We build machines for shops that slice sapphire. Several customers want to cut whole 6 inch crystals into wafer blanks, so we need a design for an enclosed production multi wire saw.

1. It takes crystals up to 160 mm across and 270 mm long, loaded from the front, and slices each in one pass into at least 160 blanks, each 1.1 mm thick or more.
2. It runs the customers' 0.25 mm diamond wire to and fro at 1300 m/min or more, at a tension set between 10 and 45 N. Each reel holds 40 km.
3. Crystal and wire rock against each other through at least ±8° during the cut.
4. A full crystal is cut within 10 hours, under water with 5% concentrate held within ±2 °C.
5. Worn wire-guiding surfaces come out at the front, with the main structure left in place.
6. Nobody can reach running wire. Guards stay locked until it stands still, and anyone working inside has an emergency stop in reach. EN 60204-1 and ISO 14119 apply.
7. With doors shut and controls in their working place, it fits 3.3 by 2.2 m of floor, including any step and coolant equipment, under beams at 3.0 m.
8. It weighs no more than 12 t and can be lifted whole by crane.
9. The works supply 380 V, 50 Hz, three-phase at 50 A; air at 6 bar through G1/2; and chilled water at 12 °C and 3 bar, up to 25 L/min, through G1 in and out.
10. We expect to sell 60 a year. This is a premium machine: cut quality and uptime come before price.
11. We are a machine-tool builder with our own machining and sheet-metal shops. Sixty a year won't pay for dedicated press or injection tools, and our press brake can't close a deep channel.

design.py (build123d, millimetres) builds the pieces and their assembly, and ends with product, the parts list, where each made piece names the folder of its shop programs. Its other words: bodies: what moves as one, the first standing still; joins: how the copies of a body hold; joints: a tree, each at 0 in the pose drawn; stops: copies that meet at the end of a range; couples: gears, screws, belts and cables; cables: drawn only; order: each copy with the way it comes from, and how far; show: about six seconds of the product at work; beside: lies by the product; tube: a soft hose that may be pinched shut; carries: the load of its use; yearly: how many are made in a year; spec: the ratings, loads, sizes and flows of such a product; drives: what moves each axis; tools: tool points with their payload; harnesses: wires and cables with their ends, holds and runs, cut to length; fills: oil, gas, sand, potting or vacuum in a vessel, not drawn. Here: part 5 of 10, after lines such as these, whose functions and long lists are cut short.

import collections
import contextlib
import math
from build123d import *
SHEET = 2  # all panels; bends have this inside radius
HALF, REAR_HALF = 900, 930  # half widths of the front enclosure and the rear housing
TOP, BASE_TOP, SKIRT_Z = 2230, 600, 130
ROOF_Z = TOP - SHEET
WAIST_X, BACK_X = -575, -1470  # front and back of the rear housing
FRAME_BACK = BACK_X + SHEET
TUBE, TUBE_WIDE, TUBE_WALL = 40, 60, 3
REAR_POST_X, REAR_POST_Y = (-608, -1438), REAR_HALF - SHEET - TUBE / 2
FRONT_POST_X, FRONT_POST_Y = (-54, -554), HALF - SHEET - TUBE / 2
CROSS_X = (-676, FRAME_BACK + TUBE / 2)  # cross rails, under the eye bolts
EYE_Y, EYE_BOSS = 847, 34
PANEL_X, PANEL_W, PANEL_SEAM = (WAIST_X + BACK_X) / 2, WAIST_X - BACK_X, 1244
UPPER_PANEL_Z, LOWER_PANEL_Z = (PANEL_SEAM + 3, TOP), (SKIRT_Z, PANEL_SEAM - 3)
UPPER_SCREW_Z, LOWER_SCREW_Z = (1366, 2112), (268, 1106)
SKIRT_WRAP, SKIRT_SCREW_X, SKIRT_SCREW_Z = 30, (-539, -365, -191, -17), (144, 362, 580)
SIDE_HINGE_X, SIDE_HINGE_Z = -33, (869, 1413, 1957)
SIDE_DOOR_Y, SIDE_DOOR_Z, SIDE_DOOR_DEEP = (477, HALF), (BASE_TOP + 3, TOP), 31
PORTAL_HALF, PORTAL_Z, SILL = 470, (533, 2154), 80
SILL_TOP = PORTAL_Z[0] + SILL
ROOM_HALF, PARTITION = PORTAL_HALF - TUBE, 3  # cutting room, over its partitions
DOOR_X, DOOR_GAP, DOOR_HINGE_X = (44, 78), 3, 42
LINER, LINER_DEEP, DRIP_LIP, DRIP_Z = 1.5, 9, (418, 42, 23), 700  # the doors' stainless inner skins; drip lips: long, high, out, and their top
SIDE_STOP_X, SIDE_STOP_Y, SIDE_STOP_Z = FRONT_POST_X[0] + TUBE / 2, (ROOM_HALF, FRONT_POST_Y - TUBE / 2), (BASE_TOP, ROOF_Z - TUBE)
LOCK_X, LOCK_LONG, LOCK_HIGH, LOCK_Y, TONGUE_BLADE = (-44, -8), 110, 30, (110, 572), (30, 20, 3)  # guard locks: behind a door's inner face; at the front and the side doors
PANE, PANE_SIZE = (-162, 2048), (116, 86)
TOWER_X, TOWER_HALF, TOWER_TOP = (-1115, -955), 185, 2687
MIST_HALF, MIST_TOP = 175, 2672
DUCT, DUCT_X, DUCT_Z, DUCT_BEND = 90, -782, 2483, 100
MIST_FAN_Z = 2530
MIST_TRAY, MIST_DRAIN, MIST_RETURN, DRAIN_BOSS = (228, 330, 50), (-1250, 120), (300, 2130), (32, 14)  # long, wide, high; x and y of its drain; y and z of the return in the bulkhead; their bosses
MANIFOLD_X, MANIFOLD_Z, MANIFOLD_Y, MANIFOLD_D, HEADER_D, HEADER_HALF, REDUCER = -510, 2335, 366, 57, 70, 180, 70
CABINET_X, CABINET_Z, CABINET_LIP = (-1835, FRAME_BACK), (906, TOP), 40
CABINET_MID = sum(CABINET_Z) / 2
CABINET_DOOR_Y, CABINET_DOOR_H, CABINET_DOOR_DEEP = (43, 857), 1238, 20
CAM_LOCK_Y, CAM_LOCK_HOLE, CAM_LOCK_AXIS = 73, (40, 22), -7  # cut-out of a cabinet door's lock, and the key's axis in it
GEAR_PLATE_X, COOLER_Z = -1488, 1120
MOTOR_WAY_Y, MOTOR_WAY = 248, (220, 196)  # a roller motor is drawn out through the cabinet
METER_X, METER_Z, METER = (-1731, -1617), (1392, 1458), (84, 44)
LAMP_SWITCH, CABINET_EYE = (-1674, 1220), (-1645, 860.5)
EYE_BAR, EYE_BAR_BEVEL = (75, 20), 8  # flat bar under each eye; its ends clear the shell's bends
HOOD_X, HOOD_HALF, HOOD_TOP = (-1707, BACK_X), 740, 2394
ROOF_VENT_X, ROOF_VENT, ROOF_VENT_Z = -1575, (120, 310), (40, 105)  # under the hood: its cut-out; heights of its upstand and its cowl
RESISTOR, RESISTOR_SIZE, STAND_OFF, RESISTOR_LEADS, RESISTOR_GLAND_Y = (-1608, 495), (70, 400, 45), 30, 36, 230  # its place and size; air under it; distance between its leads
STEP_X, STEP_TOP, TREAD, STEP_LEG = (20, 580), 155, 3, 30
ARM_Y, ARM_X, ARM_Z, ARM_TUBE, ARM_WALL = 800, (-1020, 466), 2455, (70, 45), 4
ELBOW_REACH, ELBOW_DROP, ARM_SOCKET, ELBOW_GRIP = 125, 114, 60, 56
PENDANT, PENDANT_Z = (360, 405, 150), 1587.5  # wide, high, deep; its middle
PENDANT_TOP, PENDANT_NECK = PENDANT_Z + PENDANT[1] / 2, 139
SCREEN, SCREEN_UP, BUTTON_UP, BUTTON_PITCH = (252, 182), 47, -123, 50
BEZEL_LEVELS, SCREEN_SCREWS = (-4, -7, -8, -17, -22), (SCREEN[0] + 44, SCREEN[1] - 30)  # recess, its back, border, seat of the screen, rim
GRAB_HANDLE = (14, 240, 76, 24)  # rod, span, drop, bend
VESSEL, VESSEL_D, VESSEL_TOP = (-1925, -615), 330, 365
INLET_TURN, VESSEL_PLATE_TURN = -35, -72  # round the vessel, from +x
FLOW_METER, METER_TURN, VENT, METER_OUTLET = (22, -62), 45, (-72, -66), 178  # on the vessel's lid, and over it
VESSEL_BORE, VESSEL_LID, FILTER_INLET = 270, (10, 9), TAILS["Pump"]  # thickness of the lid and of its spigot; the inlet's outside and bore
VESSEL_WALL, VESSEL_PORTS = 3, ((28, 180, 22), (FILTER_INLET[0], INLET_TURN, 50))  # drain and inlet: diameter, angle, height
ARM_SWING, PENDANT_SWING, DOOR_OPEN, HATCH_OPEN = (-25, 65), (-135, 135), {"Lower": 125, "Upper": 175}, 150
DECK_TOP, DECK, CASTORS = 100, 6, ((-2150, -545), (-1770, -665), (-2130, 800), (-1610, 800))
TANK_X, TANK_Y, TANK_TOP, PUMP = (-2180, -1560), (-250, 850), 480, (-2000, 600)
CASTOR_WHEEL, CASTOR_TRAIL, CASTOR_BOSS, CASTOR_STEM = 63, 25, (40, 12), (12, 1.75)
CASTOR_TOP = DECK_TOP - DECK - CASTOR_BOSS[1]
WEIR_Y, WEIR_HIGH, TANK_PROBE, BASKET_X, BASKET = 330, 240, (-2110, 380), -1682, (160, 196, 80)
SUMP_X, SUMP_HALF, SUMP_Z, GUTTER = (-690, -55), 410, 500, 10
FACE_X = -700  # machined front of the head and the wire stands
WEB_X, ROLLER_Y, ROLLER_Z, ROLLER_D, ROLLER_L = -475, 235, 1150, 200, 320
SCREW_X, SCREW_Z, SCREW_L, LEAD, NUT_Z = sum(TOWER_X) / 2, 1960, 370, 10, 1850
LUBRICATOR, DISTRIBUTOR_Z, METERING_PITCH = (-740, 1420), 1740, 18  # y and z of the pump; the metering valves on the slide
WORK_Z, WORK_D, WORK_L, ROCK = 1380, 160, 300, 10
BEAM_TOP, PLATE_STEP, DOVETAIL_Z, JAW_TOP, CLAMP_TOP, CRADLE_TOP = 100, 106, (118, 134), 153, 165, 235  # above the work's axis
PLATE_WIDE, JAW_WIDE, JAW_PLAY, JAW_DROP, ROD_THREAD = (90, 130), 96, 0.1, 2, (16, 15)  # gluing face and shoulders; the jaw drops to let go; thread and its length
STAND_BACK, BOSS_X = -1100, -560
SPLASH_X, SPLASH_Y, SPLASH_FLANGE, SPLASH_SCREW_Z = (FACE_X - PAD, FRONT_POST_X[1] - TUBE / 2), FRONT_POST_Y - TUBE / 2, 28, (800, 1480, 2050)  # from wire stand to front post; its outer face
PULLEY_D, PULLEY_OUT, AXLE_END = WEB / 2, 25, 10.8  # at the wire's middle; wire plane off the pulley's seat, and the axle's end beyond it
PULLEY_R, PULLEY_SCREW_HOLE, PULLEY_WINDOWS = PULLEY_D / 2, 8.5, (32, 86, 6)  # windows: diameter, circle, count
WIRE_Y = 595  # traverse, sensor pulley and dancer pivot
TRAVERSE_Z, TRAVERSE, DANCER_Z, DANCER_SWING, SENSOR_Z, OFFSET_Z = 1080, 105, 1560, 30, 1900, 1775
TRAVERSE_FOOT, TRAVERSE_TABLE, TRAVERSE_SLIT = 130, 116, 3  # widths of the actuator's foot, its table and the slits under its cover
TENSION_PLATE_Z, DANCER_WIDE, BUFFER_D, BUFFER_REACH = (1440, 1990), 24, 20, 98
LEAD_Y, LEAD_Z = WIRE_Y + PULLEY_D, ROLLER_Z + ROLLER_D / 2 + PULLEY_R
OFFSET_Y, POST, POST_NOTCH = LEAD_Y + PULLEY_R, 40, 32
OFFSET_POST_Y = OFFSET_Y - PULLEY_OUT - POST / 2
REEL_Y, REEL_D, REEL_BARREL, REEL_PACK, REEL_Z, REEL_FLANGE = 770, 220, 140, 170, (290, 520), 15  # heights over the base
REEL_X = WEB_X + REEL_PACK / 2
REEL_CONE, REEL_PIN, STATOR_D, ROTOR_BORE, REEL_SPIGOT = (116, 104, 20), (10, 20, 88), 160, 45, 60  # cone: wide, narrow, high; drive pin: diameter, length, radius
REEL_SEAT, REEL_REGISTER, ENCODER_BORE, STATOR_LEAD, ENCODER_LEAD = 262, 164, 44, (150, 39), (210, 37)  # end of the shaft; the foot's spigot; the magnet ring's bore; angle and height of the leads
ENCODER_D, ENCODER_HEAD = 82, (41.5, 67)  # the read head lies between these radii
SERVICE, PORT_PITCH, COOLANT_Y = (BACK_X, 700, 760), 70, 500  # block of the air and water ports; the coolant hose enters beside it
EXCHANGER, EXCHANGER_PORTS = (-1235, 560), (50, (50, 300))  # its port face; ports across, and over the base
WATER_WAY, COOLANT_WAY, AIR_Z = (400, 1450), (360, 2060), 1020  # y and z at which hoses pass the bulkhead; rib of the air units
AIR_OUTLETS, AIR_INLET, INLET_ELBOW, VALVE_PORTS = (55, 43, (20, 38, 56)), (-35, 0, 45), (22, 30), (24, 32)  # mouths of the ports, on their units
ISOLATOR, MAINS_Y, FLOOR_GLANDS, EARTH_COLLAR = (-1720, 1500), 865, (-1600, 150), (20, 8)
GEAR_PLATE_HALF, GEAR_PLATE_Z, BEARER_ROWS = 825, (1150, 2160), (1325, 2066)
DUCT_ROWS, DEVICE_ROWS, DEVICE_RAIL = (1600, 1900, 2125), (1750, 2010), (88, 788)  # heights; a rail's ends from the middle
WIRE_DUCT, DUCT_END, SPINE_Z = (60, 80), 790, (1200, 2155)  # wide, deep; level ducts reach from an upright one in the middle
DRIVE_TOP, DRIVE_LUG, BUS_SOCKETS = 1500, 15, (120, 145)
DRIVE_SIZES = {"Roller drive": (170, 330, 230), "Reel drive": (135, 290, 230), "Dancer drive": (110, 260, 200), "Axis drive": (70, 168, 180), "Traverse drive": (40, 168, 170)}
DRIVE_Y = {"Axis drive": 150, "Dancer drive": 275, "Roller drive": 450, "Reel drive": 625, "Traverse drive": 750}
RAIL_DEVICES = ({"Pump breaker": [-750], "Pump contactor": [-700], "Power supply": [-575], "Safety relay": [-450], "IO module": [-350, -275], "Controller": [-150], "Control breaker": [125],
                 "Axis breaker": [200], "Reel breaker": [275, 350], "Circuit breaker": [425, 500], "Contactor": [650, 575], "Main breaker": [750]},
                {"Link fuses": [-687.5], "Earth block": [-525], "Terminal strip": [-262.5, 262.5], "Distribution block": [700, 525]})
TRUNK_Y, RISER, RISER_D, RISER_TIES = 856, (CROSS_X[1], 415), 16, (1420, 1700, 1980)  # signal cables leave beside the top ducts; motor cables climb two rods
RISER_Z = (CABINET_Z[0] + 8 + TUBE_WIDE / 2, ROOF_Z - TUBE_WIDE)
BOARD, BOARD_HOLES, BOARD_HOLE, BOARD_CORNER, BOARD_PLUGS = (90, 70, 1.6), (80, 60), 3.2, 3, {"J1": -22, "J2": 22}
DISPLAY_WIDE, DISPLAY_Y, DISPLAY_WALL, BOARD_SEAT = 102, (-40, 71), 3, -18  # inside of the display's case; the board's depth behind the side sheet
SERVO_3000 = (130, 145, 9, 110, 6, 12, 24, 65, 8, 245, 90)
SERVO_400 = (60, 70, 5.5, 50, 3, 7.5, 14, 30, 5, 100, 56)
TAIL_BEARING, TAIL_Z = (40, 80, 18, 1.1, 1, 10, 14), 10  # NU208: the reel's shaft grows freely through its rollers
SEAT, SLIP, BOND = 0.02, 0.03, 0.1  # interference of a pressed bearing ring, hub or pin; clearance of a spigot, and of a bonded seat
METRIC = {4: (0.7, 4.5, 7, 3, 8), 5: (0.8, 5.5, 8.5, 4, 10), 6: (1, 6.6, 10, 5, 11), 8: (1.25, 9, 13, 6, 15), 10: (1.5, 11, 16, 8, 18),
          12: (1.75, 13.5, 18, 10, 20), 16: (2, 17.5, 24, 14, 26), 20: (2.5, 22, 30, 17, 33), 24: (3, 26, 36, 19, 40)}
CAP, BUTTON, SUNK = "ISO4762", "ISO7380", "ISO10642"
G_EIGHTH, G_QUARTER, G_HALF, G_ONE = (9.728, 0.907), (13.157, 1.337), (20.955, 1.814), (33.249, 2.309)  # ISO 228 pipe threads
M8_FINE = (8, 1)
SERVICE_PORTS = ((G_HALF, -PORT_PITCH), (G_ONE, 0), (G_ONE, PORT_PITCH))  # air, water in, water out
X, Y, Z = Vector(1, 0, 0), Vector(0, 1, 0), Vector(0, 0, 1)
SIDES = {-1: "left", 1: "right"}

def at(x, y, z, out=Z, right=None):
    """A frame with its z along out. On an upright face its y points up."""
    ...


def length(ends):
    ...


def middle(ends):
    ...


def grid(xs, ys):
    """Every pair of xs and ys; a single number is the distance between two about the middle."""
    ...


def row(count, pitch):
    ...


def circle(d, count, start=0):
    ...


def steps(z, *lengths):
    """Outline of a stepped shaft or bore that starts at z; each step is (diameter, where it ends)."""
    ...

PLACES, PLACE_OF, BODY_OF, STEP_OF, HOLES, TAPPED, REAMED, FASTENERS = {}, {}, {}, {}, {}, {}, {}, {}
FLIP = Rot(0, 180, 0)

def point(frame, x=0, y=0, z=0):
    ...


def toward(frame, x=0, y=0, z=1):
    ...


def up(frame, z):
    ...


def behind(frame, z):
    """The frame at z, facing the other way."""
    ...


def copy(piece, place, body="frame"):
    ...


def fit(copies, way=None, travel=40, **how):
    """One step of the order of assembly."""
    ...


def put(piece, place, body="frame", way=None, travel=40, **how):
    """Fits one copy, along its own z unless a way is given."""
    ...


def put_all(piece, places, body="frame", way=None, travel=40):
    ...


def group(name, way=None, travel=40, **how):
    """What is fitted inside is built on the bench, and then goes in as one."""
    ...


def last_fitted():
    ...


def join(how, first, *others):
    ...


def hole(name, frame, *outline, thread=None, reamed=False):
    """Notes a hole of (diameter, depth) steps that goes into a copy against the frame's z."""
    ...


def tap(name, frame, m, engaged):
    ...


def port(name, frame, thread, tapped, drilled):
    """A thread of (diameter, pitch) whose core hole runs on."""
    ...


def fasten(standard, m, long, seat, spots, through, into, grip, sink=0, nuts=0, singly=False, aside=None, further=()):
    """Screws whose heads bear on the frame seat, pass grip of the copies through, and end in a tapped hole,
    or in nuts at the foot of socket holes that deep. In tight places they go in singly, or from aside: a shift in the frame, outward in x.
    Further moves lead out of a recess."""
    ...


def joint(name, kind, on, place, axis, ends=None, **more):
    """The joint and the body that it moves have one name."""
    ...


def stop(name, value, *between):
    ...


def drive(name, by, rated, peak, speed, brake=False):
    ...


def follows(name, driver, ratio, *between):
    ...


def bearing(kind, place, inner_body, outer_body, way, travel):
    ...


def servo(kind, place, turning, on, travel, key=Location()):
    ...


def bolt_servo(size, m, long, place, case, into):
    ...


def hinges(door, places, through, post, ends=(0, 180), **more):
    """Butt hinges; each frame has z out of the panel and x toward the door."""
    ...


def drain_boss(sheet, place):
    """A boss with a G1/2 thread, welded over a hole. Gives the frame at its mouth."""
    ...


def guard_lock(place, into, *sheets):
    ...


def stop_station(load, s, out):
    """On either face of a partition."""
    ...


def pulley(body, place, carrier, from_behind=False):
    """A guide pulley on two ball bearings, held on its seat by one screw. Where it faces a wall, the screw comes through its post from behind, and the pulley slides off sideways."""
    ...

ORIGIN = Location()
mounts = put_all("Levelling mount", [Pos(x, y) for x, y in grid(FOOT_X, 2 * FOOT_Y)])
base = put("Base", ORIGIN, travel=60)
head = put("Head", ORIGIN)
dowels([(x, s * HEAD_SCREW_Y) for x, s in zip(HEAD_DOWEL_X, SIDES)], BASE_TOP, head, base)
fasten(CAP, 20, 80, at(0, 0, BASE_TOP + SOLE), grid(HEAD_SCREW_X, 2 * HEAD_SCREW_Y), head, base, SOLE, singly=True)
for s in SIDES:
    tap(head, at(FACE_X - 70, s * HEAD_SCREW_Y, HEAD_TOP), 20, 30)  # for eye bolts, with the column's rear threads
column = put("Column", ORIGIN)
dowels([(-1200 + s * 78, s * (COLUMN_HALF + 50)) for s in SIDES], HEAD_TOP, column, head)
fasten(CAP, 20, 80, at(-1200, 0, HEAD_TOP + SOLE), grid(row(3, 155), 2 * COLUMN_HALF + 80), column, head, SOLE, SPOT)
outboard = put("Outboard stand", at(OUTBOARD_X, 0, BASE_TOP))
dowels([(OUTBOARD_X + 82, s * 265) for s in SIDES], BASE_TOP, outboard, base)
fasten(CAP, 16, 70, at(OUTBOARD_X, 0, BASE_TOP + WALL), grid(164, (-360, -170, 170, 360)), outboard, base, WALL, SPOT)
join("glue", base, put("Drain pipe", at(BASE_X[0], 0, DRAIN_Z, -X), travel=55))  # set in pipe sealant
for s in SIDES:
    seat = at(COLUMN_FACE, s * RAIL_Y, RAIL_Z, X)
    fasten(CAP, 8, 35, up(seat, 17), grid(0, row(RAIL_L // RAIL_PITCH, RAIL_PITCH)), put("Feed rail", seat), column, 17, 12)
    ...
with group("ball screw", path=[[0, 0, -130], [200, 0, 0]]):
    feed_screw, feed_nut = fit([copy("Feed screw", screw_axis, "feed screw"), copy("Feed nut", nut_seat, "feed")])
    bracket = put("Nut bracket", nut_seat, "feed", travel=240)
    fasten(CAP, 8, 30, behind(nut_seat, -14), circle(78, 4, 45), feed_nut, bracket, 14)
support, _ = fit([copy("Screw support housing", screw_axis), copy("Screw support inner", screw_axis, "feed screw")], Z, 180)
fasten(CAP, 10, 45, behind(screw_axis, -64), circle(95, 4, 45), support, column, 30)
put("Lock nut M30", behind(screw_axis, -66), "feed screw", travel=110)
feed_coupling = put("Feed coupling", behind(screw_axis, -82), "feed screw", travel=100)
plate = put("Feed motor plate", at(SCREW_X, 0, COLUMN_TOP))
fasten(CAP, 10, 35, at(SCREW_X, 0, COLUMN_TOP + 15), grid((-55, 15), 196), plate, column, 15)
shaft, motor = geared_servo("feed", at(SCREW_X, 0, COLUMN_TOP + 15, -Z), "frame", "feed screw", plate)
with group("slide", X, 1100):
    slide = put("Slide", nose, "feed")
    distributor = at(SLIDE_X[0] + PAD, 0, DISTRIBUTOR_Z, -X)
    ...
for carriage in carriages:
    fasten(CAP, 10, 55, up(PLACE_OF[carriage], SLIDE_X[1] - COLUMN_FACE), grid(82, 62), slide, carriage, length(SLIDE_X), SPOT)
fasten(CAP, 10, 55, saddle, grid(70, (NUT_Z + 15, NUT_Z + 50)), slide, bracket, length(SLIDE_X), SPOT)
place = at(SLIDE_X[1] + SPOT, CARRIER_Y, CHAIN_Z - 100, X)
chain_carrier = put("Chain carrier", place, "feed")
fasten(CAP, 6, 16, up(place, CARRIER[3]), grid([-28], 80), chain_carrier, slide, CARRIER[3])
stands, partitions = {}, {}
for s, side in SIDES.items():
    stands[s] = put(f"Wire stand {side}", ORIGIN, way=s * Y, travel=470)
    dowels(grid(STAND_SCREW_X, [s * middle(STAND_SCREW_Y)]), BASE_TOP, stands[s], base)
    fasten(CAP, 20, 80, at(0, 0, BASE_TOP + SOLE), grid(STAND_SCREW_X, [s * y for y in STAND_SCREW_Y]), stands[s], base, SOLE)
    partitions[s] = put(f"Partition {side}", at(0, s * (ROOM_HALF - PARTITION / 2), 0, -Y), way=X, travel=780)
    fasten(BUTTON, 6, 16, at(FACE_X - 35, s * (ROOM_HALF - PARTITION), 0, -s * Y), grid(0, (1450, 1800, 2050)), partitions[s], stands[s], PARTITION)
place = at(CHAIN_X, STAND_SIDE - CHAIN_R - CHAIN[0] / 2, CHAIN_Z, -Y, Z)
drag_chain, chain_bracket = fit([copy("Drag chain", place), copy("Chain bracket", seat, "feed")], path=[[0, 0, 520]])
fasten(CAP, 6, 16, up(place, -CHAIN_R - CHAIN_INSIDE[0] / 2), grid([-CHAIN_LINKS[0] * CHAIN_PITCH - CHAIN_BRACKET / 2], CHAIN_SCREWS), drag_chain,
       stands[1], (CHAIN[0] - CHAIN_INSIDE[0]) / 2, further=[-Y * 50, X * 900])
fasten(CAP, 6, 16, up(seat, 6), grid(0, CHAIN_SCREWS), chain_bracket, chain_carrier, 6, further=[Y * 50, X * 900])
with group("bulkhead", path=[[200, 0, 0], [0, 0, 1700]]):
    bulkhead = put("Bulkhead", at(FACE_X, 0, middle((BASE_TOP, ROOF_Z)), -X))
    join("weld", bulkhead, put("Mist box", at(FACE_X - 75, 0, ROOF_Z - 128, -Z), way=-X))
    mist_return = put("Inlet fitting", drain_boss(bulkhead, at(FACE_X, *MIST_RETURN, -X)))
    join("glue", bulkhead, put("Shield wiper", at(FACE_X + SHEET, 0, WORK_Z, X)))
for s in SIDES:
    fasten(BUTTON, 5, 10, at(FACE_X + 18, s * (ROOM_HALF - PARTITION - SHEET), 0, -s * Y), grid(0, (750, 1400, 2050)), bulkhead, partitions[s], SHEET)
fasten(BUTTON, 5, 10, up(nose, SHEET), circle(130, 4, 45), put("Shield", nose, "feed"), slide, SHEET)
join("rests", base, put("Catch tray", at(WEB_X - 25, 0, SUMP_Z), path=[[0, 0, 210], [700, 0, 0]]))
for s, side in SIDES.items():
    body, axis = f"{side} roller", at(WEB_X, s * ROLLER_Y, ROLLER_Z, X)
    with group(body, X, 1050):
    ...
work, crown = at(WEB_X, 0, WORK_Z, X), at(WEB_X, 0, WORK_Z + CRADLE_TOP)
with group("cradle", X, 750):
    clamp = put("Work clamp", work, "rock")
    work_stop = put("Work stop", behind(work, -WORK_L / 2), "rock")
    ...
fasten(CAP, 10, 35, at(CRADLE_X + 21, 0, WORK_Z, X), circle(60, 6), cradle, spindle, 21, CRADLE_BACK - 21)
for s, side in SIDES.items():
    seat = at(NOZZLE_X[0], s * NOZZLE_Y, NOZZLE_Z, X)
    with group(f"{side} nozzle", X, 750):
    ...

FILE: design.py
# Wire rooms: traverse, reel, dancer and fixed pulleys
for s, side in SIDES.items():
    body, seat = f"{side} traverse", at(BOSS_X, s * WIRE_Y, TRAVERSE_Z, X)
    axis = at(BOSS_X + 32, s * WIRE_Y, TRAVERSE_Z, Z, -Y)
    with group(body, X, 600):
        guide, screw, carriage = fit([copy("Traverse base", seat), copy("Traverse screw", axis, body + " screw"), copy("Traverse carriage", axis, body)])
        coupling = put("Traverse coupling", axis, body + " screw", -Z, 50)
        motor = servo("Traverse motor", up(axis, -250) * Rot(0, 0, 180), body + " screw", "frame", 35, Rot(0, 0, 180))
        bolt_servo(SERVO_400, 5, 16, up(axis, -250), motor[0], guide)
        join("clamp", coupling, screw, motor[1])
        plate = put("Traverse plate", up(seat, 46), body)
        fasten(CAP, 6, 16, up(seat, 53), grid(TRAVERSE_TABLE - 16, 40), plate, carriage, 7, 7)
    fasten(CAP, 6, 20, up(seat, 10), grid(TRAVERSE_FOOT - 20, 260), guide, stands[s], 10)
    joint(body, "slide", "frame", axis, Z, (-TRAVERSE, TRAVERSE))
    joint(body + " screw", "hinge", "frame", axis, -Z)
    follows(body + " screw", body, 360 / LEAD, screw, carriage)
    for end in SIDES:
        stop(body, end * TRAVERSE, carriage, guide)
    drive(body, motor, 700, 2100, 100)
    pulley(body + " pulley", at(WEB_X, s * WIRE_Y, TRAVERSE_Z, X), plate)

    body, axis = f"{side} reel", at(REEL_X, s * REEL_Y, BASE_TOP)
    with group(body + " drive", X, 520):
        housing = put("Reel housing", axis)
        with group(body + " shaft", Z, 240):
            shaft = put("Reel shaft", axis, body)
            join("press", shaft, *[bearing("Reel bearing", facing(axis, 215), body, "frame", -Z, 230)[0] for facing in (up, behind)])  # back to back
            put("Lock nut M50", up(axis, 181), body, -Z, 190)
        fasten(CAP, 6, 16, up(axis, 249), circle(118, 4), put("Reel bearing cap", axis), housing, 4, 6)
        rotor, stator = put("Reel rotor", axis, body, -Z, 160), put("Reel stator", axis, "frame", -Z, 170)
        join("press", shaft, rotor)
        join("press", housing, stator)
        join("glue", shaft, put("Encoder ring", axis, body, -Z, 50))  # retaining compound
        with group(body + " foot", -Z, 50):
            foot = put("Reel foot", axis)
            for seat, race in zip((shaft, foot), bearing("Tail bearing", up(axis, TAIL_Z), body, "frame", Z, 40)):
                join("press", seat, race)
            place = axis * Rot(0, 0, ENCODER_LEAD[0])
            fasten(BUTTON, 4, 16, up(place, 40), grid([ENCODER_HEAD[1] - 8], 20), put("Encoder head", place), foot, 8)
        fasten(CAP, 8, 30, behind(axis, 9), circle(180, 4), foot, housing, 16, 9)
        table = put("Turntable", axis, body)
        fasten(CAP, 8, 50, up(axis, REEL_Z[0] + 11), circle(42, 4), table, shaft, 39, 9)
        pin = axis * Pos(REEL_PIN[2], 0, REEL_Z[0])
        hole(table, pin, *steps(0, (REEL_PIN[0] - SEAT, 14)), reamed=True)
        join("press", table, put("Drive pin", up(pin, -12), body))
    fasten(CAP, 10, 45, up(axis, 25), circle(228, 4), foot, base, 25, singly=True)
    with group(body, path=[[0, 0, 25], [520, 0, 0]]):
        reel = put("Reel", axis, body)
        hole(reel, pin * FLIP, *steps(0, (REEL_PIN[0] + 0.5, 9)))
        join("linked", reel, put("Wire pack", axis, body, in_place="wound"))
    fasten(CAP, 16, 260, up(axis, REEL_Z[1] + 15), [(0, 0)], put("Reel cone", axis, body), table, length(REEL_Z) - 5)
    joint(body, "hinge", "frame", axis, -Z)
    drive(body, (stator, rotor), 20, 60, 20400)

    body, seat = f"{side} dancer", at(BOSS_X, s * WIRE_Y, DANCER_Z, X)
    outward = Rot(0, 0, -90 * s)
    with group(f"{side} tension plate", X, 820):
        plate = put("Tension plate", seat)
        motor = servo("Dancer motor", seat, body, "frame", 70, outward)
        bolt_servo(SERVO_3000, 8, 25, seat, motor[0], plate)
        hub = up(seat, WEB_X - PULLEY_OUT - BOSS_X) * outward
        arm = put("Dancer arm", hub, body)
        fasten(CAP, 6, 25, hub * at(DANCER_WIDE / 2, -33, -14, X), [(0, 0)], arm, arm, DANCER_WIDE / 2 + 1)
        join("clamp", motor[1], arm)
        angle = math.radians(DANCER_SWING) + math.asin((DANCER_WIDE + BUFFER_D) / 2 / BUFFER_REACH)
        for end in SIDES:
            place = seat * Pos(s * round(BUFFER_REACH * math.cos(angle), 1), end * round(BUFFER_REACH * math.sin(angle), 1), 20)
            tap(plate, place, 6, 10)
            stop(body, end * DANCER_SWING, arm, put("Dancer buffer", place))
        place = seat * Pos(0, SENSOR_Z - DANCER_Z, 20)
        sensor = put("Force sensor", place)
        fasten(CAP, 5, 16, up(place, 8), circle(52, 3, 30), sensor, plate, 8)
    fasten(CAP, 10, 35, at(BOSS_X + 20, s * WIRE_Y, middle(TENSION_PLATE_Z), X), grid(170, 510), plate, stands[s], 20)
    joint(body, "hinge", "frame", seat, s * X, (-DANCER_SWING, DANCER_SWING))
    drive(body, motor, 19.1, 48, 720)  # the highest wire tension asks 15 N m
    pulley(body + " pulley", at(WEB_X, s * LEAD_Y, DANCER_Z, X), arm)
    pulley(f"{side} sensor pulley", at(WEB_X, s * WIRE_Y, SENSOR_Z, X), sensor)

    seat = at(FACE_X, s * OFFSET_POST_Y, OFFSET_Z, X)
    post = put("Offset post", seat, way=s * Y, travel=150)
    fasten(CAP, 8, 30, up(seat, 15), grid(0, 76), post, stands[s], 15)
    pulley(f"{side} offset pulley", at(WEB_X - s * PULLEY_R, s * OFFSET_Y, OFFSET_Z, s * Y), post, from_behind=True)
    seat = at(FACE_X, s * LEAD_Y, LEAD_Z, X)
    post = put(f"Lead post {side}", seat, way=s * Y, travel=200)
    fasten(CAP, 8, 30, up(seat, 14), circle(70, 3, 90), post, stands[s], 14)
    pulley(f"{side} lead pulley", at(WEB_X - s * PULLEY_D, s * LEAD_Y, LEAD_Z, X), post)
wire_rooms_built = last_fitted()
splash_walls = {}
for s, side in SIDES.items():
    splash_walls[s] = put(f"Splash wall {side}", ORIGIN, path=[[0, 0, GUTTER], [0, s * 100, 0]])
    fasten(BUTTON, 6, 12, at(SPLASH_X[0] + SHEET, s * (SPLASH_Y - 17), 0, X), grid(0, SPLASH_SCREW_Z), splash_walls[s], stands[s], SHEET)

# Air and cooling water, behind the right wire stand
place = at(*EXCHANGER, BASE_TOP, -X)
fasten(CAP, 8, 16, place * at(0, 4, -85, Y, X), grid(144, 0), put("Heat exchanger", place, travel=300), base, 4)
for kind, y, spacing, long, grip in (("Air unit", 800, 92, 12, 3), ("Clamp valve", 690, 44, 30, 22)):
    place = at(STAND_BACK, y, AIR_Z, -X)
    fasten(CAP, 5, long, up(place, grip), grid(spacing, 0), put(kind, place), stands[1], grip)
place = PLACE_OF["Air unit-1"] * Pos(AIR_OUTLETS[0], 19, 80)
port("Air unit-1", place, G_EIGHTH, 10, 14)
put("Air switch", place)
place = PLACE_OF["Air unit-1"] * at(*AIR_INLET, -X, -Z)
port("Air unit-1", place, G_HALF, 13, 18)
inlet_elbow = put("Inlet elbow", place, travel=12)

# Oil for the feed axis, behind the left wire stand
lubricator = at(STAND_BACK, *LUBRICATOR, -X)
fasten(CAP, 6, 16, up(lubricator, 4), grid(197, 0), put("Lubricator", lubricator), stands[-1], 4)

# Rear frame, MIG welded
with group("rear frame", Z, 2150):
    rear_posts, top_rails = {}, {}
    rail_z = ROOF_Z - TUBE_WIDE / 2
    for s in SIDES:
        with group(f"{SIDES[s]} frame side", s * Y) if s > 0 else contextlib.nullcontext():
            rails = put_all("Rear side rail", [at(REAR_POST_X[1] + TUBE_WIDE / 2, s * REAR_POST_Y, z, X) for z in (rail_z, PANEL_SEAM, SKIRT_Z + TUBE_WIDE / 2)])
            rear_posts[s] = [put("Rear post", at(x, s * REAR_POST_Y, SKIRT_Z, Z, s * X), way=way) for x, way in zip(REAR_POST_X, (X, -X))]
        top_rails[s] = rails[0]
        for post in rear_posts[s]:
            join("weld", post, *rails)
        if s < 0:
            roof_rails = put_all("Roof cross rail", [at(x, TUBE / 2 - REAR_POST_Y, rail_z, Y) for x in CROSS_X])
            back_rails = put_all("Rear cross rail", [at(CROSS_X[1], TUBE / 2 - REAR_POST_Y, z, Y) for z in (BASE_TOP + 32, RISER_Z[0] - TUBE_WIDE / 2)])
        join("weld", top_rails[s], roof_rails[0])
        join("weld", rear_posts[s][1], roof_rails[1], *back_rails)
    risers = dict(zip(SIDES, put_all("Riser rod", [at(RISER[0], s * RISER[1], RISER_Z[0]) for s in SIDES], travel=length(RISER_Z) + 2 * TUBE_WIDE)))
    for rail, z, deep in ((back_rails[1], RISER_Z[0], TUBE_WALL), (roof_rails[1], ROOF_Z, TUBE_WIDE)):
        for s in SIDES:
            hole(rail, at(RISER[0], s * RISER[1], z), *steps(0, (RISER_D, deep)))
        join("weld", rail, *risers.values())
    eye_bosses = []
    for x, rail in zip(CROSS_X, roof_rails):
        eye_bosses += put_all("Eye boss", [at(x, s * EYE_Y, ROOF_Z) * Rot(0, 0, 50 * s) for s in SIDES])
        join("weld", rail, *eye_bosses[-2:])

for s in SIDES:
    for x, post in zip(REAR_POST_X, rear_posts[s]):
        fasten(CAP, 10, 25, at(x, s * (REAR_POST_Y - TUBE / 2 + TUBE_WALL), 0, s * Y), grid(0, (320, 560)), post, base, TUBE_WALL, TUBE - TUBE_WALL)

# Front frame, skirts and door portal, MIG welded
locks, door_stops = {}, {}
with group("front frame", Z, 1700):
    front_posts, side_rails, feet = {}, {}, []
    rail_z = ROOF_Z - TUBE / 2
    front_rails = put_all("Front cross rail", [at(x, TUBE / 2 - FRONT_POST_Y, rail_z, Y) for x in FRONT_POST_X])
    for s in SIDES:
        front_posts[s] = put_all("Front post", [at(x, s * FRONT_POST_Y, BASE_TOP + 6) for x in FRONT_POST_X], way=s * Y)
        side_rails[s] = put("Front side rail", at(FRONT_POST_X[1] + TUBE / 2, s * FRONT_POST_Y, rail_z, X), way=s * Y, travel=45)
        feet += put_all("Post foot", [at(x, s * FRONT_POST_Y, BASE_TOP, Z, right) for x, right in zip(FRONT_POST_X, (Y, -Y))], way=-Z)
        for post, rail, foot in zip(front_posts[s], front_rails, feet[-2:]):
            join("weld", post, rail, side_rails[s], foot)
        door_stops[s] = put(f"Side door stop {SIDES[s]}", at(SIDE_STOP_X, s * middle(SIDE_STOP_Y), middle(SIDE_STOP_Z), X))
        join("weld", door_stops[s], front_rails[0], feet[-2])
for foot in feet:
    fasten(CAP, 8, 25, up(PLACE_OF[foot], 6), [(0, 44)], foot, base, 6)
for s, wall in splash_walls.items():  # both flanges are bedded in sealant
    fasten(BUTTON, 5, 10, at(SPLASH_X[1] - SHEET, s * (SPLASH_Y + 16), 0, -X), grid(0, SPLASH_SCREW_Z), wall, front_posts[s][1], SHEET)
place = at(FRONT_POST_X[0], 0, ROOF_Z - TUBE, -Z)
fasten(BUTTON, 5, 10, up(place, 2), grid(0, 422), put("Work lamp", place, travel=150), front_rails[0], 2)
for s, side in SIDES.items():
    skirt = put(f"Side skirt {side}", at(WAIST_X / 2, s * HALF, middle((SKIRT_Z, BASE_TOP - 1)), s * Y))
    spots = grid(SKIRT_SCREW_X, SKIRT_SCREW_Z[::2]) + [(SKIRT_SCREW_X[0], SKIRT_SCREW_Z[1])]
    fasten(BUTTON, 6, 10, at(0, s * HALF, 0, s * Y), [(-s * x, z) for x, z in spots], skirt, base, SHEET)
    fasten(BUTTON, 6, 10, at(0, s * (HALF - 21), 0, X), grid(0, SKIRT_SCREW_Z), skirt, base, SHEET)
front_skirt = put("Front skirt", at(0, 0, 0, X))
fasten(BUTTON, 6, 10, at(0, 0, 0, X), grid(2 * (HALF - 62), SKIRT_SCREW_Z[::2]), front_skirt, base, SHEET)
with group("portal", X, 80):
    lintel, sill = fit([copy("Lintel", at(TUBE / 2, -ROOM_HALF, PORTAL_Z[1] - TUBE / 2, Y)), copy("Sill", at(TUBE / 2, -ROOM_HALF, PORTAL_Z[0] + SILL / 2, Y))])
    jambs = {s: put("Jamb", at(TUBE / 2, s * (PORTAL_HALF - TUBE / 2), PORTAL_Z[0]), way=s * Y) for s in SIDES}
    portal_cap = put("Portal cap", at(middle((SIDE_HINGE_X, TUBE)), 0, TOP))
    for s in SIDES:
        join("weld", jambs[s], lintel, sill, portal_cap)
fasten(CAP, 8, 25, at(TUBE_WALL, 0, SKIRT_SCREW_Z[2], X), grid(row(3, 340), 0), [sill, front_skirt], base, TUBE_WALL + SHEET, TUBE - TUBE_WALL)
for s in SIDES:
    fasten(BUTTON, 5, 10, at(TUBE / 2, s * (ROOM_HALF - PARTITION), 0, -s * Y), grid(0, (750, 1450, 2050)), partitions[s], jambs[s], PARTITION)
    join("glue", door_stops[s], partitions[s])  # bedded in sealant
    join("glue", door_stops[s], put("Side door gasket", at(SIDE_STOP_X, s * middle(SIDE_DOOR_Y), middle(SIDE_DOOR_Z), X)))
apron = put("Sill apron", at(0, 0, SILL_TOP), path=[[0, 0, 20], [120, 0, 0]])
join("glue", sill, apron, put("Portal gasket", at(TUBE, 0, 0, X)))
for s in SIDES:
    locks[s, "side door"] = guard_lock(at(-SIDE_DOOR_DEEP, s * LOCK_Y[1], ROOF_Z - TUBE, -Z), front_rails[0])
    locks[s, "upper door"] = guard_lock(at(DOOR_X[0], s * LOCK_Y[0], PORTAL_Z[1] - TUBE, -Z), lintel)
    locks[s, "lower door"] = guard_lock(at(DOOR_X[0], s * LOCK_Y[0], SILL_TOP + LINER), sill, apron)
stations = {(s, load): stop_station(load, s, out) for s, load, out in ((1, "web stop", -Y), (1, "room stop", Y), (-1, "room stop", -Y))}

# Rear cover with the air and water ports
with group("rear cover", -X, 60):
    rear_cover, service_block = put("Rear cover", at(BACK_X, 0, 0, -X)), put("Service block", at(*SERVICE, -X))
    fasten(BUTTON, 6, 16, behind(PLACE_OF[service_block], -SHEET), grid(216, 0), rear_cover, service_block, SHEET)
    for thread, x in SERVICE_PORTS:
        inner = PLACE_OF[service_block] * Pos(x, 0) * FLIP
        for mouth in (inner, behind(inner, -50)):
            port(service_block, mouth, thread, 18, 25)
        if thread == G_ONE:
            put("Hose tail", inner)
    place = PLACE_OF[service_block] * at(SERVICE_PORTS[2][1], 30, 25, Y, X)
    port(service_block, place, G_QUARTER, 12, 18)
    water_switch = put("Water switch", place)
for rail in back_rails:
    fasten(BUTTON, 5, 10, at(BACK_X, 0, point(PLACE_OF[rail]).Z - 19, -X), grid(row(3, 855), 0), rear_cover, rail, SHEET)

# Cabinet, MIG welded, and its electrics
gear = at(GEAR_PLATE_X, 0, 0, -X)
with group("cabinet", -X, 100):
    shell = put("Cabinet shell", at(0, 0, CABINET_MID))
    bearers = put_all("Plate bearer", [behind(gear * Pos(0, y), -3) for y in BEARER_ROWS], way=-X)
    eye_bars = {s: put("Eye bar", at(middle(CABINET_X), s * CABINET_EYE[1], ROOF_Z), way=s * Y, travel=EYE_BAR[0] + 5) for s in SIDES}
    cabinet_sides = {s: put(f"Cabinet side {side}", at(middle(CABINET_X), s * HALF, CABINET_MID, s * Y), travel=45) for s, side in SIDES.items()}
    cleat = put("Hood cleat", at(HOOD_X[0] + SHEET, 0, TOP))
    for s in SIDES:
        place = at(BACK_X, s * MOTOR_WAY_Y, ROLLER_Z, -X)
        fasten(BUTTON, 5, 10, up(place, SHEET), grid(MOTOR_WAY[0] + 22, [-15]), put("Motor cover", place, travel=380), shell, SHEET)
    gear_plate = put("Gear plate", gear, travel=360)
    for y, bearer in zip(BEARER_ROWS, bearers):
        fasten(CAP, 8, 16, gear, grid((-785, -150, 785), [y]), gear_plate, bearer, 3)
    mullion = put("Cabinet mullion", at(CABINET_X[0], 0, CABINET_MID, -X))
    join("weld", shell, *bearers, *eye_bars.values(), *cabinet_sides.values(), cleat, mullion)
    for s in SIDES:
        join("weld", cabinet_sides[s], eye_bars[s])
for rail, rise in ((roof_rails[1], 0), (back_rails[1], 16)):
    fasten(CAP, 8, 16, at(BACK_X, 0, point(PLACE_OF[rail]).Z + rise, -X), grid((-780, -470, 470, 780), 0), shell, rail, SHEET + TUBE_WALL, nuts=TUBE - TUBE_WALL, aside=(0, 28 if rise else -20))
place = at(GEAR_PLATE_X, 0, 0, -X, Z)
spine = put("Spine duct", place, path=[[-100, 0, 0], [0, 150, 0], [-260, 0, 0]])
fasten(BUTTON, 5, 10, up(place, 2), grid([SPINE_Z[0] + 80, SPINE_Z[1] - 150], 0), spine, gear_plate, 2, further=[-X * 100, Y * 150, -X * 260])
ducts, device_rails, drives = {}, {}, {}
for s in SIDES:
    for z in DUCT_ROWS:
        place = at(GEAR_PLATE_X, 0, z, -X, s * Y)
        ducts[s, z] = put("Wiring duct", place, path=[[-100, 0, 0], [0, s * 40, 0], [-260, 0, 0]])
        fasten(BUTTON, 5, 10, up(place, 2), grid([130, DUCT_END - 100], 0), ducts[s, z], gear_plate, 2)
    for z in DEVICE_ROWS:
        place = at(GEAR_PLATE_X, s * middle(DEVICE_RAIL), z, -X)
        device_rails[s, z] = put("Device rail", place, travel=350)
        fasten(BUTTON, 5, 10, up(place, 1), grid(440, 0), device_rails[s, z], gear_plate, 1)
    for kind, y in DRIVE_Y.items():
        high = DRIVE_SIZES[kind][1]
        place = at(GEAR_PLATE_X, s * y, DRIVE_TOP + DRIVE_LUG - high / 2, -X)
        drives[kind, s] = put(kind, place, travel=350)
        fasten(BUTTON, 5, 10, up(place, 3), grid(0, high - 14), drives[kind, s], gear_plate, 3)
for z, devices in zip(DEVICE_ROWS, RAIL_DEVICES):
    for kind, ys in devices.items():
        for y in ys:
            join("snap", device_rails[math.copysign(1, y), z], put(kind, at(GEAR_PLATE_X - 7.5, y, z, -X), travel=350))
join("snap", cabinet_sides[-1], *put_all("Panel meter", [at(x, -HALF, z, -Y) for x, z in grid(METER_X, METER_Z)], travel=50))
join("snap", cabinet_sides[-1], put("Lamp switch", at(LAMP_SWITCH[0], -HALF, LAMP_SWITCH[1], -Y)))
place = at(ISOLATOR[0], HALF, ISOLATOR[1], Y)
fasten(BUTTON, 4, 10, up(place, 6), grid(70, 70), put("Isolator", place, travel=80), cabinet_sides[1], 6)
for s, side in SIDES.items():
    place = at(CABINET_EYE[0], s * CABINET_EYE[1], TOP) * Rot(0, 0, 50 * s)
    hole(shell, place, *steps(0, (METRIC[12][1], SHEET)))
    port(eye_bars[s], up(place, -SHEET), (12, METRIC[12][0]), EYE_BAR[1], EYE_BAR[1] + 1)
    put("Eye bolt M12", place)
    place = at(RESISTOR[0], s * RESISTOR[1], TOP)
    legs = put_all("Stand-off", [place * Pos(x, y) for x, y in grid(RESISTOR_SIZE[0] - 30, RESISTOR_SIZE[1] + 26)])
    resistor = put("Braking resistor", up(place, STAND_OFF))
    for leg in legs:
        tap(shell, PLACE_OF[leg], 5, 8)
        fasten(BUTTON, 5, 10, up(PLACE_OF[leg], STAND_OFF + 2), [(0, 0)], resistor, leg, 2)
place = at(ROOF_VENT_X, 0, TOP)
fasten(BUTTON, 5, 10, up(place, 3), grid(ROOF_VENT[0], ROOF_VENT[1] + 64), put("Roof vent", place), shell, 3)
for s, side in SIDES.items():
    body, y = f"{side} cabinet door", s * middle(CABINET_DOOR_Y)
    hooked_in = {"at": [CABINET_X[0] + CABINET_DOOR_DEEP, s * CABINET_DOOR_Y[0], CABINET_MID], "axis": [0, 0, s], "angle": 1.5}
    with group(body, turn=hooked_in, path=[[0, s * 12, 0], [-110, 0, 0]]):
        door = put(f"Cabinet door {side}", at(CABINET_X[0], y, CABINET_MID, -X), body)
        join("snap", door, put("Filter fan", at(CABINET_X[0], y, COOLER_Z, -X), body, travel=100))
        join("glue", door, put("Cabinet door seal", PLACE_OF[door], body))
        place = at(CABINET_X[0], s * CAM_LOCK_Y, CABINET_MID, -X, -s * Y)
        lock = fit([copy("Cam lock housing", place, body), copy("Cam lock cam", place * Pos(CAM_LOCK_AXIS, 0), body + " lock")], -X)
        join("snap", door, lock[0])
    joint(body + " lock", "hinge", body, PLACE_OF[lock[1]], -X, holds_by=lock)
    leaves = hinges(door, [at(CABINET_X[0], s * (CABINET_DOOR_Y[1] + DOOR_GAP / 2), CABINET_MID + z, -X, -s * Y) for z in row(2, 960)], [], cabinet_sides[s], after={body + " lock": 90})
    stop(body, 0, door, mullion)
    stop(body, 180, *leaves)
cabinet_built = last_fitted()
fasten(BUTTON, 5, 10, at(HOOD_X[0], 0, TOP + 18, -X), grid(row(3, 660), 0), put("Resistor hood", at(middle(HOOD_X), 0, HOOD_TOP), travel=60), cleat, SHEET)

# Roofs, coolant manifold, mist extraction and tower
with group("rear roof", Z, 200):
    rear_roof = put("Rear roof", at(0, 0, TOP))
    spigot = put("Mist spigot", at(DUCT_X, 0, TOP))
    join("weld", rear_roof, spigot)
front_roof = put("Front roof", at(0, 0, TOP))
for s in SIDES:
    fasten(BUTTON, 5, 10, at(middle(REAR_POST_X), s * REAR_POST_Y, TOP), grid(500, 0), rear_roof, top_rails[s], SHEET)
for x, rail in zip(FRONT_POST_X, front_rails):
    fasten(BUTTON, 5, 10, at(x, 0, TOP), grid(0, row(3, 795)), front_roof, rail, SHEET)
for boss in eye_bosses:
    tap(boss, up(PLACE_OF[boss], EYE_BOSS), 20, EYE_BOSS)
put_all("Eye bolt M20", [up(PLACE_OF[boss], EYE_BOSS) for boss in eye_bosses])
with group("manifold", Z, 80):
    header, flanges = put("Manifold header", at(MANIFOLD_X, 0, MANIFOLD_Z, Y)), []
    join("weld", header, put("Manifold inlet", at(MANIFOLD_X, 0, MANIFOLD_Z, -Z)))  # TIG
    for s in SIDES:
        reducer = put("Manifold reducer", at(MANIFOLD_X, s * HEADER_HALF, MANIFOLD_Z, s * Y))
        elbow = put("Manifold elbow", at(MANIFOLD_X, s * MANIFOLD_Y, MANIFOLD_Z, Z, s * Y), way=s * Y)
        flanges.append(put("Roof flange", at(MANIFOLD_X, s * MANIFOLD_Y, TOP), way=-Z))
        join("weld", reducer, header, elbow)
        join("weld", elbow, flanges[-1])
    fit([copy("Pipe O-ring", up(PLACE_OF[flange], 10)) for flange in flanges], in_place="opened")
for flange in flanges:
    fasten(BUTTON, 5, 10, up(PLACE_OF[flange], 6), circle(82, 3), flange, front_roof, 6, singly=True)
with group("tower front", Z, 200):
    divider, duct = put("Tower divider", at(TOWER_X[0], 0, 0, X)), put("Mist duct", at(TOWER_X[0] + SHEET, 0, DUCT_Z, X))
    upper_clip = put("Hose clip", at(TOWER_X[1] - 35, 0, DUCT_Z, X))
    tower = put("Tower front", at(TOWER_X[1], 0, middle((TOP, TOWER_TOP)), X), travel=160)
    cleats = [put("Tower cleat", at(SCREW_X, s * TOWER_HALF, TOP, Z, s * Y), way=s * Y) for s in SIDES]
    join("weld", divider, duct, tower)
    join("weld", tower, *cleats)
    mist_tray = put("Mist tray", at(TOWER_X[0], 0, TOP), way=-X)
    join("weld", mist_tray, divider, put("Mist tray end", at(TOWER_X[0] - MIST_TRAY[0], 0, TOP, -X)))  # TIG, tight all round
    mist_drain = put("Inlet elbow", drain_boss(mist_tray, at(*MIST_DRAIN, TOP, -Z, -X)))
for cleat in cleats:
    fasten(BUTTON, 5, 10, up(PLACE_OF[cleat], SHEET), grid([19], 80), cleat, rear_roof, SHEET)
lower_clip = put("Hose clip", at(DUCT_X, 0, TOP + 25))
join("clamp", put("Mist hose", at(DUCT_X, 0, DUCT_Z), in_place="threaded"), upper_clip, lower_clip)
place = at(TOWER_X[0], 0, DUCT_Z, -X)
fasten(BUTTON, 5, 10, up(place, 3), grid(302, 302), put("Mist filter", place), divider, 3)
with group("tower rear", Z, 450):
    tower_halves = [put("Tower rear", at(middle((FRAME_BACK, TOWER_X[0])), 0, TOP, Z, s * X), way=s * Y) for s in SIDES]
    tower_back = put("Tower back", at(FRAME_BACK, 0, 0, X), way=-X)
    join("weld", tower_back, *tower_halves)
    join("weld", *tower_halves)
    place = at(FRAME_BACK + SHEET, 0, MIST_FAN_Z, X)
    fasten(BUTTON, 5, 10, up(place, 6), grid(196, 196), put("Mist fan", place, travel=360), tower_back, 6)
for half in tower_halves:
    fasten(BUTTON, 5, 10, up(PLACE_OF[half], SHEET), grid(220, [MIST_HALF + 14]), half, rear_roof, SHEET)

# The work goes in from the front
with group("work", X, 750):
    work_plate = put("Work plate", work, "work")
    tap(work_plate, work * Pos(0, middle((BEAM_TOP, DOVETAIL_Z[0])), WORK_L / 2), 10, 16)
    resin = put("Beam", work, "work", -Z)
    join("glue", resin, work_plate, put("Ingot", work, "work", -Z))
FRONT_DOORS = [f"{level} {side} door" for level in ("upper", "lower") for side in SIDES.values()]
joint("work", "slide", "clamp", work * Pos(0, middle(DOVETAIL_Z)), X, (0, WORK_L + 10), comes_out=True, holds_by=[jaw, work_plate], after={"clamp": JAW_DROP})
stop("work", 0, work_plate, work_stop)
stop("clamp", 0, work_plate, clamp)
stop("clamp", JAW_DROP, *cylinder)

# Tension displays, behind the red panes
FASTENERS["Board screw"] = {"bought": "TAPPING 2.9x9.5"}
for s, side in SIDES.items():
    place = at(PANE[0], s * (HALF - SHEET), PANE[1], s * Y)
    with group(f"{side} display", path=[[0, 0, -60], [0, s * 60, 0]]):
        display_case = put("Display case", place)
        put("Tension board", up(place, BOARD_SEAT))
        put_all("Board screw", [place * Pos(x, y, BOARD_SEAT + BOARD[2]) for x, y in grid(*BOARD_HOLES)])
    fasten(BUTTON, 5, 10, behind(place, -TUBE - DISPLAY_WALL), grid(70, [ROOF_Z - TUBE / 2 - PANE[1]]), display_case, side_rails[s], DISPLAY_WALL, further=[(0, -s * 120, -200), X * 300])

# Pendant arm and pendant
post = at(ARM_X[0], ARM_Y, TOP)
swivel = fit([copy("Arm swivel base", post), copy("Arm swivel neck", post, "arm")], Z)
fasten(CAP, 10, 35, up(post, 12), grid(100, 100), [swivel[0], rear_roof], stands[1], 12 + SHEET)
joint("arm", "hinge", "frame", post, Z, ARM_SWING, holds_by=swivel)
rear_elbow = put("Arm elbow", at(ARM_X[0], ARM_Y, ARM_Z), "arm", travel=65)
beam = put("Arm beam", at(ARM_X[0] + ELBOW_REACH - ARM_SOCKET, ARM_Y, ARM_Z, X), "arm", travel=65)
front_elbow = put("Arm elbow", at(ARM_X[1], ARM_Y, ARM_Z, Z, -X), "arm", X, 65)
neck = at(ARM_X[1], ARM_Y, PENDANT_TOP)
drop = put("Arm drop", up(neck, PENDANT_NECK - ARM_SOCKET), "arm", -Z, 65)
with group("pendant", -Z, 65):
    case = put("Pendant case", at(ARM_X[1] - PENDANT[2] / 2, ARM_Y, PENDANT_Z, -X), "pendant")
    coupling = fit([copy("Pendant swivel socket", neck, "arm"), copy("Pendant swivel flange", neck, "pendant")], Z)
    fasten(BUTTON, 5, 10, behind(neck, -SHEET), grid(64, 44), case, coupling[1], SHEET)
    place = behind(neck, -PENDANT[1])
    fasten(BUTTON, 6, 16, behind(place, -SHEET), grid(0, GRAB_HANDLE[1]), case, put("Pendant handle", place, "pendant"), SHEET)
joint("pendant", "hinge", "arm", neck, Z, PENDANT_SWING, holds_by=coupling)
for name, ends, unit in (("arm", ARM_SWING, swivel), ("pendant", PENDANT_SWING, coupling)):
    for end in ends:
        stop(name, end, *unit)
reach, low = ELBOW_REACH - ARM_SOCKET / 2, ARM_Z - ELBOW_DROP + ARM_SOCKET / 2
for socket, member, x, z, out, wall in ((rear_elbow, swivel[1], ARM_X[0], low, X, 5), (rear_elbow, beam, ARM_X[0] + reach, ARM_Z, Z, 5), (front_elbow, beam, ARM_X[1] - reach, ARM_Z, Z, 5),
                                        (front_elbow, drop, ARM_X[1], low, -X, 5), (coupling[0], drop, ARM_X[1], PENDANT_TOP + PENDANT_NECK - ARM_SOCKET / 2, -X, 6)):
    fasten(SUNK, 5, 12, up(at(x, ARM_Y, z, out, Y), ARM_TUBE[0] / 2 + wall), grid(0, 30), socket, member, wall)

# Coolant trolley, TIG welded: tank, pump and filter
with group("trolley", -X, 200):
    deck = put("Trolley deck", at(0, 0, DECK_TOP))
    trough = put("Tank trough", at(middle(TANK_X), middle(TANK_Y), DECK_TOP))
    weir = put("Tank weir", at(middle(TANK_X), WEIR_Y, DECK_TOP + SHEET, Y), travel=TANK_Y[1] - WEIR_Y + 20)
    join("weld", trough, deck, weir, *[put("Tank end", at(middle(TANK_X), y, DECK_TOP, s * Y)) for s, y in zip(SIDES, TANK_Y)])
    vessel, top = put("Filter shell", at(*VESSEL, DECK_TOP)), at(*VESSEL, VESSEL_TOP)
    rim, drain = put("Filter rim", top), put("Filter drain", at(*VESSEL, DECK_TOP + 22, -X))
    join("weld", vessel, deck, rim, drain, put("Filter inlet", PLACE_OF[vessel] * Rot(0, 0, INLET_TURN) * at(0, 0, 50, X)))
    place = top * Rot(0, 0, VESSEL_PLATE_TURN)
    join("glue", vessel, put("Rating plate", up(place, -78), way=toward(place, 1, 0, 0)))
    join("weld", drain, put("Drain valve", up(PLACE_OF[drain], 300)))
    place = at(TANK_X[0], 0, DECK_TOP + 24, -X)
    hole(trough, place, *steps(0, (VESSEL_PORTS[0][0], SHEET)))
    join("weld", trough, put("Drain valve", up(place, 12)))
    for x, y in CASTORS:
        place, boss = at(x, y, 0, Z, -Y), put("Castor boss", at(x, y, DECK_TOP - DECK, -Z))
        join("weld", deck, boss)
        port(boss, behind(place, CASTOR_TOP), CASTOR_STEM, CASTOR_BOSS[1], CASTOR_BOSS[1] + 1)
        fit([copy("Castor fork", place), copy("Castor wheel", place)], -Z)
    put("Lid O-ring", up(top, -VESSEL_LID[0] - 1.15))
    with group("filter lid", Z, 270):
        lid = put("Filter lid", top)
        put("Filter element", top * Pos(*FLOW_METER, -sum(VESSEL_LID)), way=-Z)
    fasten(SUNK, 6, 20, top, circle(VESSEL_D - 30, 8, 22.5), lid, rim, VESSEL_LID[0])
    for spot, thread in ((FLOW_METER, G_ONE), (VENT, G_HALF)):
        port(lid, top * Pos(*spot), thread, sum(VESSEL_LID), sum(VESSEL_LID) + 1)
    place = top * Pos(*FLOW_METER) * Rot(0, 0, METER_TURN)
    fit([copy("Flow meter", place), copy("Flow meter glass", place)], Z)
    put("Pressure switch", top * Pos(*VENT))
    tank_lid = put("Tank lid", at(0, 0, TANK_TOP))
    fasten(BUTTON, 5, 10, at(middle(TANK_X), middle(TANK_Y), TANK_TOP + PARTITION), grid(length(TANK_X) - 30, 800), tank_lid, trough, PARTITION)
    place = at(*PUMP, TANK_TOP + PARTITION)
    fasten(CAP, 6, 16, up(place, 12), circle(160, 4, 45), put("Coolant pump", place, travel=360), tank_lid, 12, aside=(40, 0))
    place = at(*TANK_PROBE, TANK_TOP + PARTITION)
    port(tank_lid, place, M8_FINE, PARTITION, PARTITION + 1)
    put("Tank probe", place, travel=260)
    join("rests", tank_lid, put("Strainer basket", at(BASKET_X, 0, TANK_TOP + PARTITION), travel=BASKET[2] + 10))

# Step, MIG welded
with group("step", X, 100):
    leg_x, leg_y, rail_z = (STEP_X[0] + STEP_LEG / 2, STEP_X[1] - STEP_LEG / 2), HALF - STEP_LEG / 2, STEP_TOP - TREAD - TUBE / 2
    cross_rails = dict(zip((-1, -0.5, 0, 0.5, 1), put_all("Step cross rail", [at(STEP_X[0] + STEP_LEG, y, rail_z, X) for y in row(5, leg_y / 2)])))
    long_rails = []
    for x, inward in zip(leg_x, (X, -X)):
        long_rails.append(put("Step long rail", at(x, STEP_LEG - HALF, rail_z, Y), way=-inward))
        join("weld", long_rails[-1], *list(cross_rails.values())[1:-1])
        for s in (-1, 0, 1):
            leg = put("Step corner leg" if s else "Step middle leg", at(x, s * leg_y, 4), way=-inward)
            join("weld", leg, long_rails[-1], put("Step foot", at(x, s * leg_y, 0), way=-Z), *[cross_rails[s]] * abs(s))
            for way, rail in [(inward, cross_rails[s])] + [(-s * Y, long_rails[-1])] * abs(s):
                corner = Vector(x, s * leg_y, rail_z - TUBE / 2) + way * (STEP_LEG / 2)
                join("weld", put("Step gusset", at(*corner, way.cross(Z), way), way=way), leg, rail)
    tread = put("Tread plate", at(middle(STEP_X), 0, STEP_TOP))
    join("weld", tread, *long_rails)

# Once the machine is wired, the pendant gets its front and the drive room its side panels
machine_built = last_fitted()
face = at(ARM_X[1] + PENDANT[2] / 2, ARM_Y, PENDANT_Z, X)
with group("pendant front", X, 60):
    bezel = put("Pendant bezel", face, "pendant")
    place = face * Pos(0, SCREEN_UP)
    fasten(BUTTON, 4, 8, behind(place, -19), grid(*SCREEN_SCREWS), put("Touch screen", place, "pendant", -X), bezel, 2)
    places = [face * Pos(x, BUTTON_UP) for x in row(6, BUTTON_PITCH)]
    for place in places:
        hole(bezel, up(place, -4), *steps(0, (16.5, 3)))
    fit([copy(kind, up(place, -4), "pendant") for kind, place in zip(["Push button"] * 3 + ["Inch button", "Mode switch", "Stop button"], places)], X)
    put_all("Button nut", [behind(place, -7) for place in places], "pendant")
for z, out in ((PENDANT_TOP, Z), (PENDANT_TOP - PENDANT[1], -Z)):
    fasten(BUTTON, 4, 8, at(point(face).X - 16, ARM_Y, z, out), grid(0, 300), case, bezel, SHEET)
for s, side in SIDES.items():
    for level, z, screw_z in (("Lower", LOWER_PANEL_Z, LOWER_SCREW_Z), ("Upper", UPPER_PANEL_Z, UPPER_SCREW_Z)):
        panel = put(f"{level} panel {side}", at(PANEL_X, s * REAR_HALF, middle(z), s * Y))
        fasten(BUTTON, 6, 12, at(REAR_POST_X[0], s * REAR_HALF, 0, s * Y), grid(0, screw_z), panel, rear_posts[s][0], SHEET)
        fasten(BUTTON, 5, 10, at(BACK_X, s * (HALF + 13), middle(z), -X), grid(0, 600), panel, rear_posts[s][1], SHEET)
